**Reusable dicing frame for panels and strips, 300 mm film-frame machines**

**Who and why**
- Packaging plants saw panels and package strips on machines built for 300 mm film frames. They need a flat frame that holds dicing tape taut and carries the work from mounter to picker.
- Whole 300 mm wafers are outside this job.

**The work**
- Panels up to 250 x 200 mm, with at least 30 mm of free tape all round.
- Tape pulls inward at up to 0.1 N per mm of edge. No edge may draw in by more than 0.1 mm.
- Tape land: unbroken, at least 10 mm wide, Ra 0.1 micron or better.
- The mounter's steel blade follows a programmed path on the frame and must not score it.

**Must fit (SEMI G74, film frame 300)**
- 380 +0/-0.5 mm across flats, both ways; 1.5 ±0.06 mm thick.
- Two 3.2 mm locating pins. Seen from the marked face, gripper edge up, measured from the right flat and the gripper edge:
  - 60° V: pin centre at 100 and 18 mm.
  - 120° step: corner at 276 and 19.6 mm, floor running left.
- The spin washer clears a 450 mm circle.

**Handling**
- 450 g at most.
- Flat within 0.25 mm lying free, either face up, and still flat after rough handling.
- Nothing proud of either face; no edge that cuts tape or gloves.

**Identity**
- Machines read each frame's own number, even through slurry. No upkeep.

**Environment**
- Deionised water, alcohol, mild detergent, UV light; 15 to 80 °C.

**Business**
- 3,000 a year, middle price: it may cost more than a plain frame, but must earn that by reuse.
- The maker is a precision sheet-metal shop. There is no budget for a blanking die or a mould.

# The design

**What the brief fixes, and what it leaves**

The standard fixes the flats, the thickness and the notches. The opening, the corners, the material and the means of identity are open. Three loads matter: the tape's steady pull, the trimming blade, and careless hands. Positions below are from the middle of the frame, with the gripper edge up.

**1. A rectangular window with clipped corners**

The corner of a 250 x 200 panel lies 160 mm from the middle. With 30 mm of free tape, a round opening would need a radius of 190 mm. The flats are at 189.9 mm, so a round opening is out.

The smallest plain rectangle that serves is 310 x 260. In steel it leaves too much metal: (130,300 - 80,600) mm² x 1.5 mm x 7.75 g/cm³ = 580 g, against 450 g allowed.

A 340 x 290 window saves that mass, but its square corners would lie 223 mm out. With 10 mm of land beyond them, the frame would need a 467 mm circle, and the washer clears 450.

So the window is 340 x 290, with its corners clipped by a 402 mm circle and blended at R5. The frame's corners follow a 430 mm circle. That leaves:
- side rails 19.9 mm wide;
- top and bottom bands 44.9 mm wide at the middle, the top one less at its notches;
- corner webs 14 mm wide.

The price is that no single circle lies on steel all round: the window's corners reach a radius of 201 mm and the side flats only 189.9 mm. The trimming blade must follow the frame, which the brief's mounter can do.

**2. Hardened stainless steel, one thickness**

Glass-filled plastic with a modulus of 10 GPa is too soft at 1.5 mm. A side rail held rigidly at both ends would still draw in by 0.1 x 290⁴ / (384 x 10,000 x 985) = 0.19 mm. Aluminium is stiff enough to consider, but the steel blade would score it.

Annealed 304 stainless resists water well but takes a permanent bend easily. At a yield of about 210 MPa it sets when bent tighter than 0.75 x 200,000 / 210 = 710 mm radius. Stainless 420 hardened to 50 to 55 HRC yields above about 1,300 MPa, so it springs back from about 115 mm. It also resists the blade far better than aluminium does. Its corrosion resistance is lower than 304's, so it is passivated, and users must rinse and dry it.

Under the tape's pull:
- **Side rail, taken as pinned over 290 mm:** 5 x 0.1 x 290⁴ / (384 x 200,000 x 985) = 0.05 mm inward.
- **Corner web, the narrowest section:** if it took the whole end moment of the 340 mm span, 0.1 x 340² / 12 = 963 N·mm. Over a section modulus of 49 mm³ that is 20 MPa.
- **Bow out of plane:** the tape pulls 0.75 mm off mid-thickness. A thrust of 17 N in each side rail bows it by roughly 0.12 mm. The machine's clamps must hold that down. Lying free, a frame specified at 0.2 mm could then be 0.32 mm out, against 0.25 mm allowed, so the bare frame is held to 0.1 mm, for 0.1 + 0.12 = 0.22 mm taped, before any bending of the corner webs and twist of the bands, which this sum leaves out. This limit may cost more rejects after the quench, and has to be proved on the first frames, bare and taped.

**3. Notches that bear on their flanks**

The flats are set at 379.8 mm, inside the 379.5 to 380.0 band. The V's apex lies 3.2 mm below the pin's centre, so a 3.2 mm pin touches both flanks and fixes the frame in two directions. The step's floor lies 19.6 mm under the gripper edge. A pin resting on it has its centre at 18 mm, level with the first, and stops rotation.

Both roots have R0.8, well under the pin's 1.6 mm radius, so the pins never ride on the root. The V's lips are R4. Since the notches differ, a frame lying upside down shows itself.

Between the notches the gripper tab keeps the standard's 400 mm circle. Beyond the V the edge drops to 178 mm from the middle.

**4. A radio tag sunk in the marked face**

A printed code needs a clean line of sight, which slurry takes away. A bought passive 13.56 MHz tag has no cell and needs no sight. It measures 29 x 3 x 0.8 mm including its adhesive, and has ferrite behind its coil so that it works on steel.

It sits in a blind pocket of 37 x 10 mm, 1 mm deep. A slot right through would put soft resin in the tape face, to be pulled at each time tape is peeled. The blind pocket leaves 0.5 mm of steel and an unbroken back. The reader must therefore approach the marked face.

The pocket keeps steel 3.5 mm from the tag's sides and 4 mm from its ends. Its centre is 168.5 mm up the middle line, which leaves 16 mm of plain steel for the gripper.

**5. Soft potting, level with the tag**

Polyurethane of 80 Shore A seals the tag's sides. Between 15 and 80 °C each end of the epoxy tag moves about 50 x 10⁻⁶ x 65 x 14.5 = 0.05 mm against the steel. Across 4 mm of resin that is little over 1 % strain, which a soft resin takes easily.

Tag and potting end 0.2 mm under the face, at the foot of the pocket's 0.2 mm chamfer. Grippers clear them, and the shallow dish wipes clean. A moulded carrier would do the same job but needs a mould.

**Making it at 3,000 a year**

- **Outline:** laser cut from 1.8 mm annealed sheet, with window and notches in one set-up. A blanking die is ruled out.
- **Pocket:** milled while the steel is soft, located by dowels in the frame's own notches. Its R1.6 corners let a 3 mm cutter pass.
- **Hardening:** quenched between flat platens and tempered clamped between ground plates. Flatness has to come from here, because so limp a ring is pulled flat for grinding and springs back afterwards. The steel should grow by about 0.075 %, or 0.28 mm across the flats. A blank cut at 379.8 mm would end near 380.1, so it is cut that much small.
- **Faces:** 0.15 mm ground off each side, then polished and passivated.
- **Edges:** outline and window brushed to R0.2 before passivating.
- **Potting:** 281 mm² x 0.8 mm = 0.22 ml, metered into the open pocket. No tool.
- **Bought:** the tag.

**Assembly**

1. Finish all heating, grinding and passivating of the plate, since tag and resin would not survive them.
2. Gauge flats, thickness, notches and flatness.
3. Degrease and prime the pocket.
4. Stick the tag to the middle of its floor.
5. Pour the resin level with the tag's top. Cure 4 h at 50 °C with the frame lying level.
6. Write and read the number, check flatness from both sides, wash and bag.

**Check against the brief**

| Target | Verdict |
|---|---|
| 250 x 200 panel, 30 mm free tape | Met: 45 mm at the sides, 40.9 mm at the corners |
| Edge draws in 0.1 mm at most | Met by calculation: about 0.05 mm |
| Land 10 mm, unbroken | Met: 13.6 mm flat at the webs, after edge rounding |
| Ra 0.1 micron | To be tested |
| Not scored by the blade | To be tested |
| Flats and thickness | Met as drawn: 379.8 and 1.5 mm; gauged on each frame |
| Pins | Met as drawn; position after hardening to be tested |
| 450 mm circle | Met: 430 mm |
| 450 g | Met: about 400 g |
| Flat within 0.25 mm, also after handling | Bare: specified at 0.1 mm and gauged on each frame. Taped: not shown; the rails' bow of about 0.12 mm makes 0.22 mm until the frame is clamped, and the share of the webs and bands must be worked out before release; to be proved on the first frames, bare and taped; flatness after handling to be tested |
| Nothing proud | Met: insert 0.2 mm below the face |
| Safe edges | R0.2 and a 0.2 mm chamfer; to be tested on first frames |
| Number read through slurry | To be tested with the plant's readers |
| Fluids, UV, 15 to 80 °C | To be tested, above all the resin's bond |
| 3,000 a year, no die or mould | No die or mould is needed; the shop's yearly capacity for milling, quenching and grinding is still to be worked out |
| Middle price | Not costed; the price, and the number of uses that earns it back, must be settled before release |

**Known trade-offs**

- The corners stand 15 mm outside the standard's 400 mm circle, so each machine's clearance needs checking.
- A 280 x 230 panel also fits, with 30 mm of tape at its sides but only 20 mm at its corners.
- Flatness and edge rounding depend on the quench, the temper and the brushing, and are proved only on the first frames.
- A dead tag has to be milled out.

design.py (build123d, millimetres) builds the pieces and their assembly, and ends with product, the parts list, where each made piece names the folder of its shop programs. Its other words: bodies: what moves as one, the first standing still; joins: how the copies of a body hold; order: each copy with the way it comes from, and how far; stands: false if it is held, hung or bolted down; in_place: wound, tied or threaded where it sits; yearly: how many are made in a year; spec: the ratings, loads, sizes and flows of such a product.

FILE: design.py
"""12 inch stainless dicing frame with a rectangular window and an identity tag."""
from math import cos, isclose, radians, sin

from build123d import *

# Plate: flats, thickness and notches mate as a 300 mm film frame (SEMI G74); the notches are placed from the flats
FLATS = 379.8  # within 380 +0/-0.5
THICKNESS = 1.5
FLATNESS = 0.1  # without tape, lying free on a flat plate, either face up; the tape's pull can add 0.12
EDGE_BREAK = 0.2  # so that no edge cuts tape or glove
TAB_D = 400
PIN_D = 3.2  # the machine's locating pins
PIN_X, PIN_Y, V_ANGLE = FLATS / 2 - 100, FLATS / 2 - 18, 60
STEP_X, STEP_Y, STEP_ANGLE = FLATS / 2 - 276, FLATS / 2 - 19.6, 120
# The window is the maker's own, and the corners stand outside the standard's circle to enclose it
WINDOW_W, WINDOW_H, WINDOW_D = 340, 290, 402
FREE_TAPE = 30  # between the largest panel and the window's sides
CORNER_D = 430
SHOULDER_Y = 178  # the edge beyond the V notch
FLAT_R, SHOULDER_R, LIP_R, WINDOW_R, ROOT_R = 20, 12, 4, 5, 0.8

# Insert, in a blind pocket of the face that takes no tape
POCKET_Y = 168.5
POCKET_L, POCKET_W, POCKET_R = 37, 10, 1.6
POCKET_DEPTH = 1
TAG_L, TAG_W, TAG_R = 29, 3, 0.5
INSERT_H = POCKET_DEPTH - EDGE_BREAK  # clear of grippers, level with the chamfer's foot so that it wipes clean

FLOOR_Z = THICKNESS - POCKET_DEPTH
V_Y = PIN_Y - PIN_D / 2 / sin(radians(V_ANGLE / 2))  # the V's apex: both flanks touch the pin


def wedge(x, y, first, angle):
    """Corners of a notch that opens from (x, y), anticlockwise from the direction first."""
    reach = FLATS / 4
    return [(x, y), *((x + reach * cos(radians(a)), y + reach * sin(radians(a))) for a in (first, first + angle))]


def make_frame_plate():
    """The tape face lies on z = 0, and the gripper's tab points to +y."""
    with BuildPart() as plate:
        with BuildSketch() as outline:
            Circle(CORNER_D / 2)
            split(bisect_by=Plane.XZ.offset(-SHOULDER_Y))
            Circle(TAB_D / 2)
            Rectangle(FLATS, FLATS, mode=Mode.INTERSECT)
            Polygon(*wedge(PIN_X, V_Y, 90 - V_ANGLE / 2, V_ANGLE), align=None, mode=Mode.SUBTRACT)
            Polygon(*wedge(STEP_X, STEP_Y, 180 - STEP_ANGLE, STEP_ANGLE), align=None, mode=Mode.SUBTRACT)
            corners = outline.vertices().sort_by(Axis.X)
            flat_ends = [v for v in corners if isclose(max(abs(v.X), abs(v.Y)), FLATS / 2)]
            step_end, step_root, step_lip, v_lip, v_root, v_outer_lip, shoulder_end = (
                v for v in corners if v not in flat_ends)
            for group, radius in ((flat_ends, FLAT_R), ([step_end, step_lip, shoulder_end], SHOULDER_R),
                                  ([v_lip, v_outer_lip], LIP_R), ([step_root, v_root], ROOT_R)):
                fillet([outline.vertices().sort_by_distance(v)[0] for v in group], radius)
        extrude(amount=THICKNESS)
        with BuildSketch() as window:
            Circle(WINDOW_D / 2)
            Rectangle(WINDOW_W, WINDOW_H, mode=Mode.INTERSECT)
            fillet(window.vertices(), WINDOW_R)
        extrude(amount=THICKNESS, mode=Mode.SUBTRACT)
        fillet(plate.faces().filter_by(Plane.XY).edges(), EDGE_BREAK)
        with BuildSketch(Plane.XY.offset(THICKNESS)), Locations((0, POCKET_Y)):
            RectangleRounded(POCKET_L, POCKET_W, POCKET_R)
        extrude(amount=-POCKET_DEPTH, mode=Mode.SUBTRACT)
        chamfer(plate.edges(Select.LAST).group_by(Axis.Z)[-1], EDGE_BREAK)
    return plate.part


def make_tag_potting():
    """Seals the tag's sides, and is soft enough to take up its growth against the steel."""
    with BuildPart() as potting:
        with BuildSketch():
            RectangleRounded(POCKET_L, POCKET_W, POCKET_R)
            RectangleRounded(TAG_L, TAG_W, TAG_R, mode=Mode.SUBTRACT)
        extrude(amount=INSERT_H)
    return potting.part


def make_rfid_tag():
    with BuildPart() as tag:  # chip, coil and ferrite sealed in epoxy, on 0.1 of acrylic adhesive
        with BuildSketch():
            RectangleRounded(TAG_L, TAG_W, TAG_R)
        extrude(amount=INSERT_H)
    return tag.part


if __name__ == "__main__":
    upright = Location(Plane((THICKNESS, 0, FLATS / 2), x_dir=(0, -1, 0), z_dir=(-1, 0, 0)))
    pocket = upright * Location((0, POCKET_Y, FLOOR_Z))
    assembly = Compound(children=[
        upright * make_frame_plate(),  # Frame plate-1
        pocket * make_rfid_tag(),  # RFID tag-1
        pocket * make_tag_potting(),  # Tag potting-1
    ])

product = {
    "name": "12 inch stainless dicing frame",
    "yearly": 3000,
    "pieces": {
        "Frame plate": {"folder": "frame_plate", "material": "stainless steel 420",  # SUS420J2
                        "finish": "stainless steel"},
        "RFID tag": {"bought": "passive on-metal RFID tag 13.56 MHz, epoxy-sealed, self-adhesive, "
                               f"{TAG_L} x {TAG_W} x {INSERT_H}",
                     "material": "cast epoxy",
                     "finish": "#786e66 plastic", "grams": 0.2},
        "Tag potting": {"folder": "tag_potting", "material": "cast polyurethane", "finish": "#ddd3c2 plastic"},
    },
    "bodies": {"frame": ["Frame plate-1", "RFID tag-1", "Tag potting-1"]},
    "joins": [
        ["RFID tag-1", "Frame plate-1", "glue"],
        ["Tag potting-1", "Frame plate-1", "glue"],
        ["Tag potting-1", "RFID tag-1", "glue"],
    ],
    "order": [
        {"put": ["Frame plate-1"]},
        {"put": ["RFID tag-1"], "from": [-1, 0, 0], "travel": 10},
        {"put": ["Tag potting-1"], "in_place": "poured"},
    ],
    "stands": False,  # a cassette, gripper or chuck holds it
    "spec": {
        "size": [THICKNESS, FLATS, FLATS],
        "flatness": FLATNESS,
        "grams": 400,
        # Only flats, thickness and notches are the standard's. The window takes strips or a panel, and no 300 wafer
        "mates": [["Frame plate-1", "film frame 300", [THICKNESS, 0, FLATS / 2], [1, 0, 0]]],
        "panel": [WINDOW_W - 2 * FREE_TAPE, WINDOW_H - 2 * FREE_TAPE],
        "wetted": ["Frame plate-1", "RFID tag-1", "Tag potting-1"],
        "meets": ["DI water", "IPA"],
        "range_c": [15, 80],
    },
}
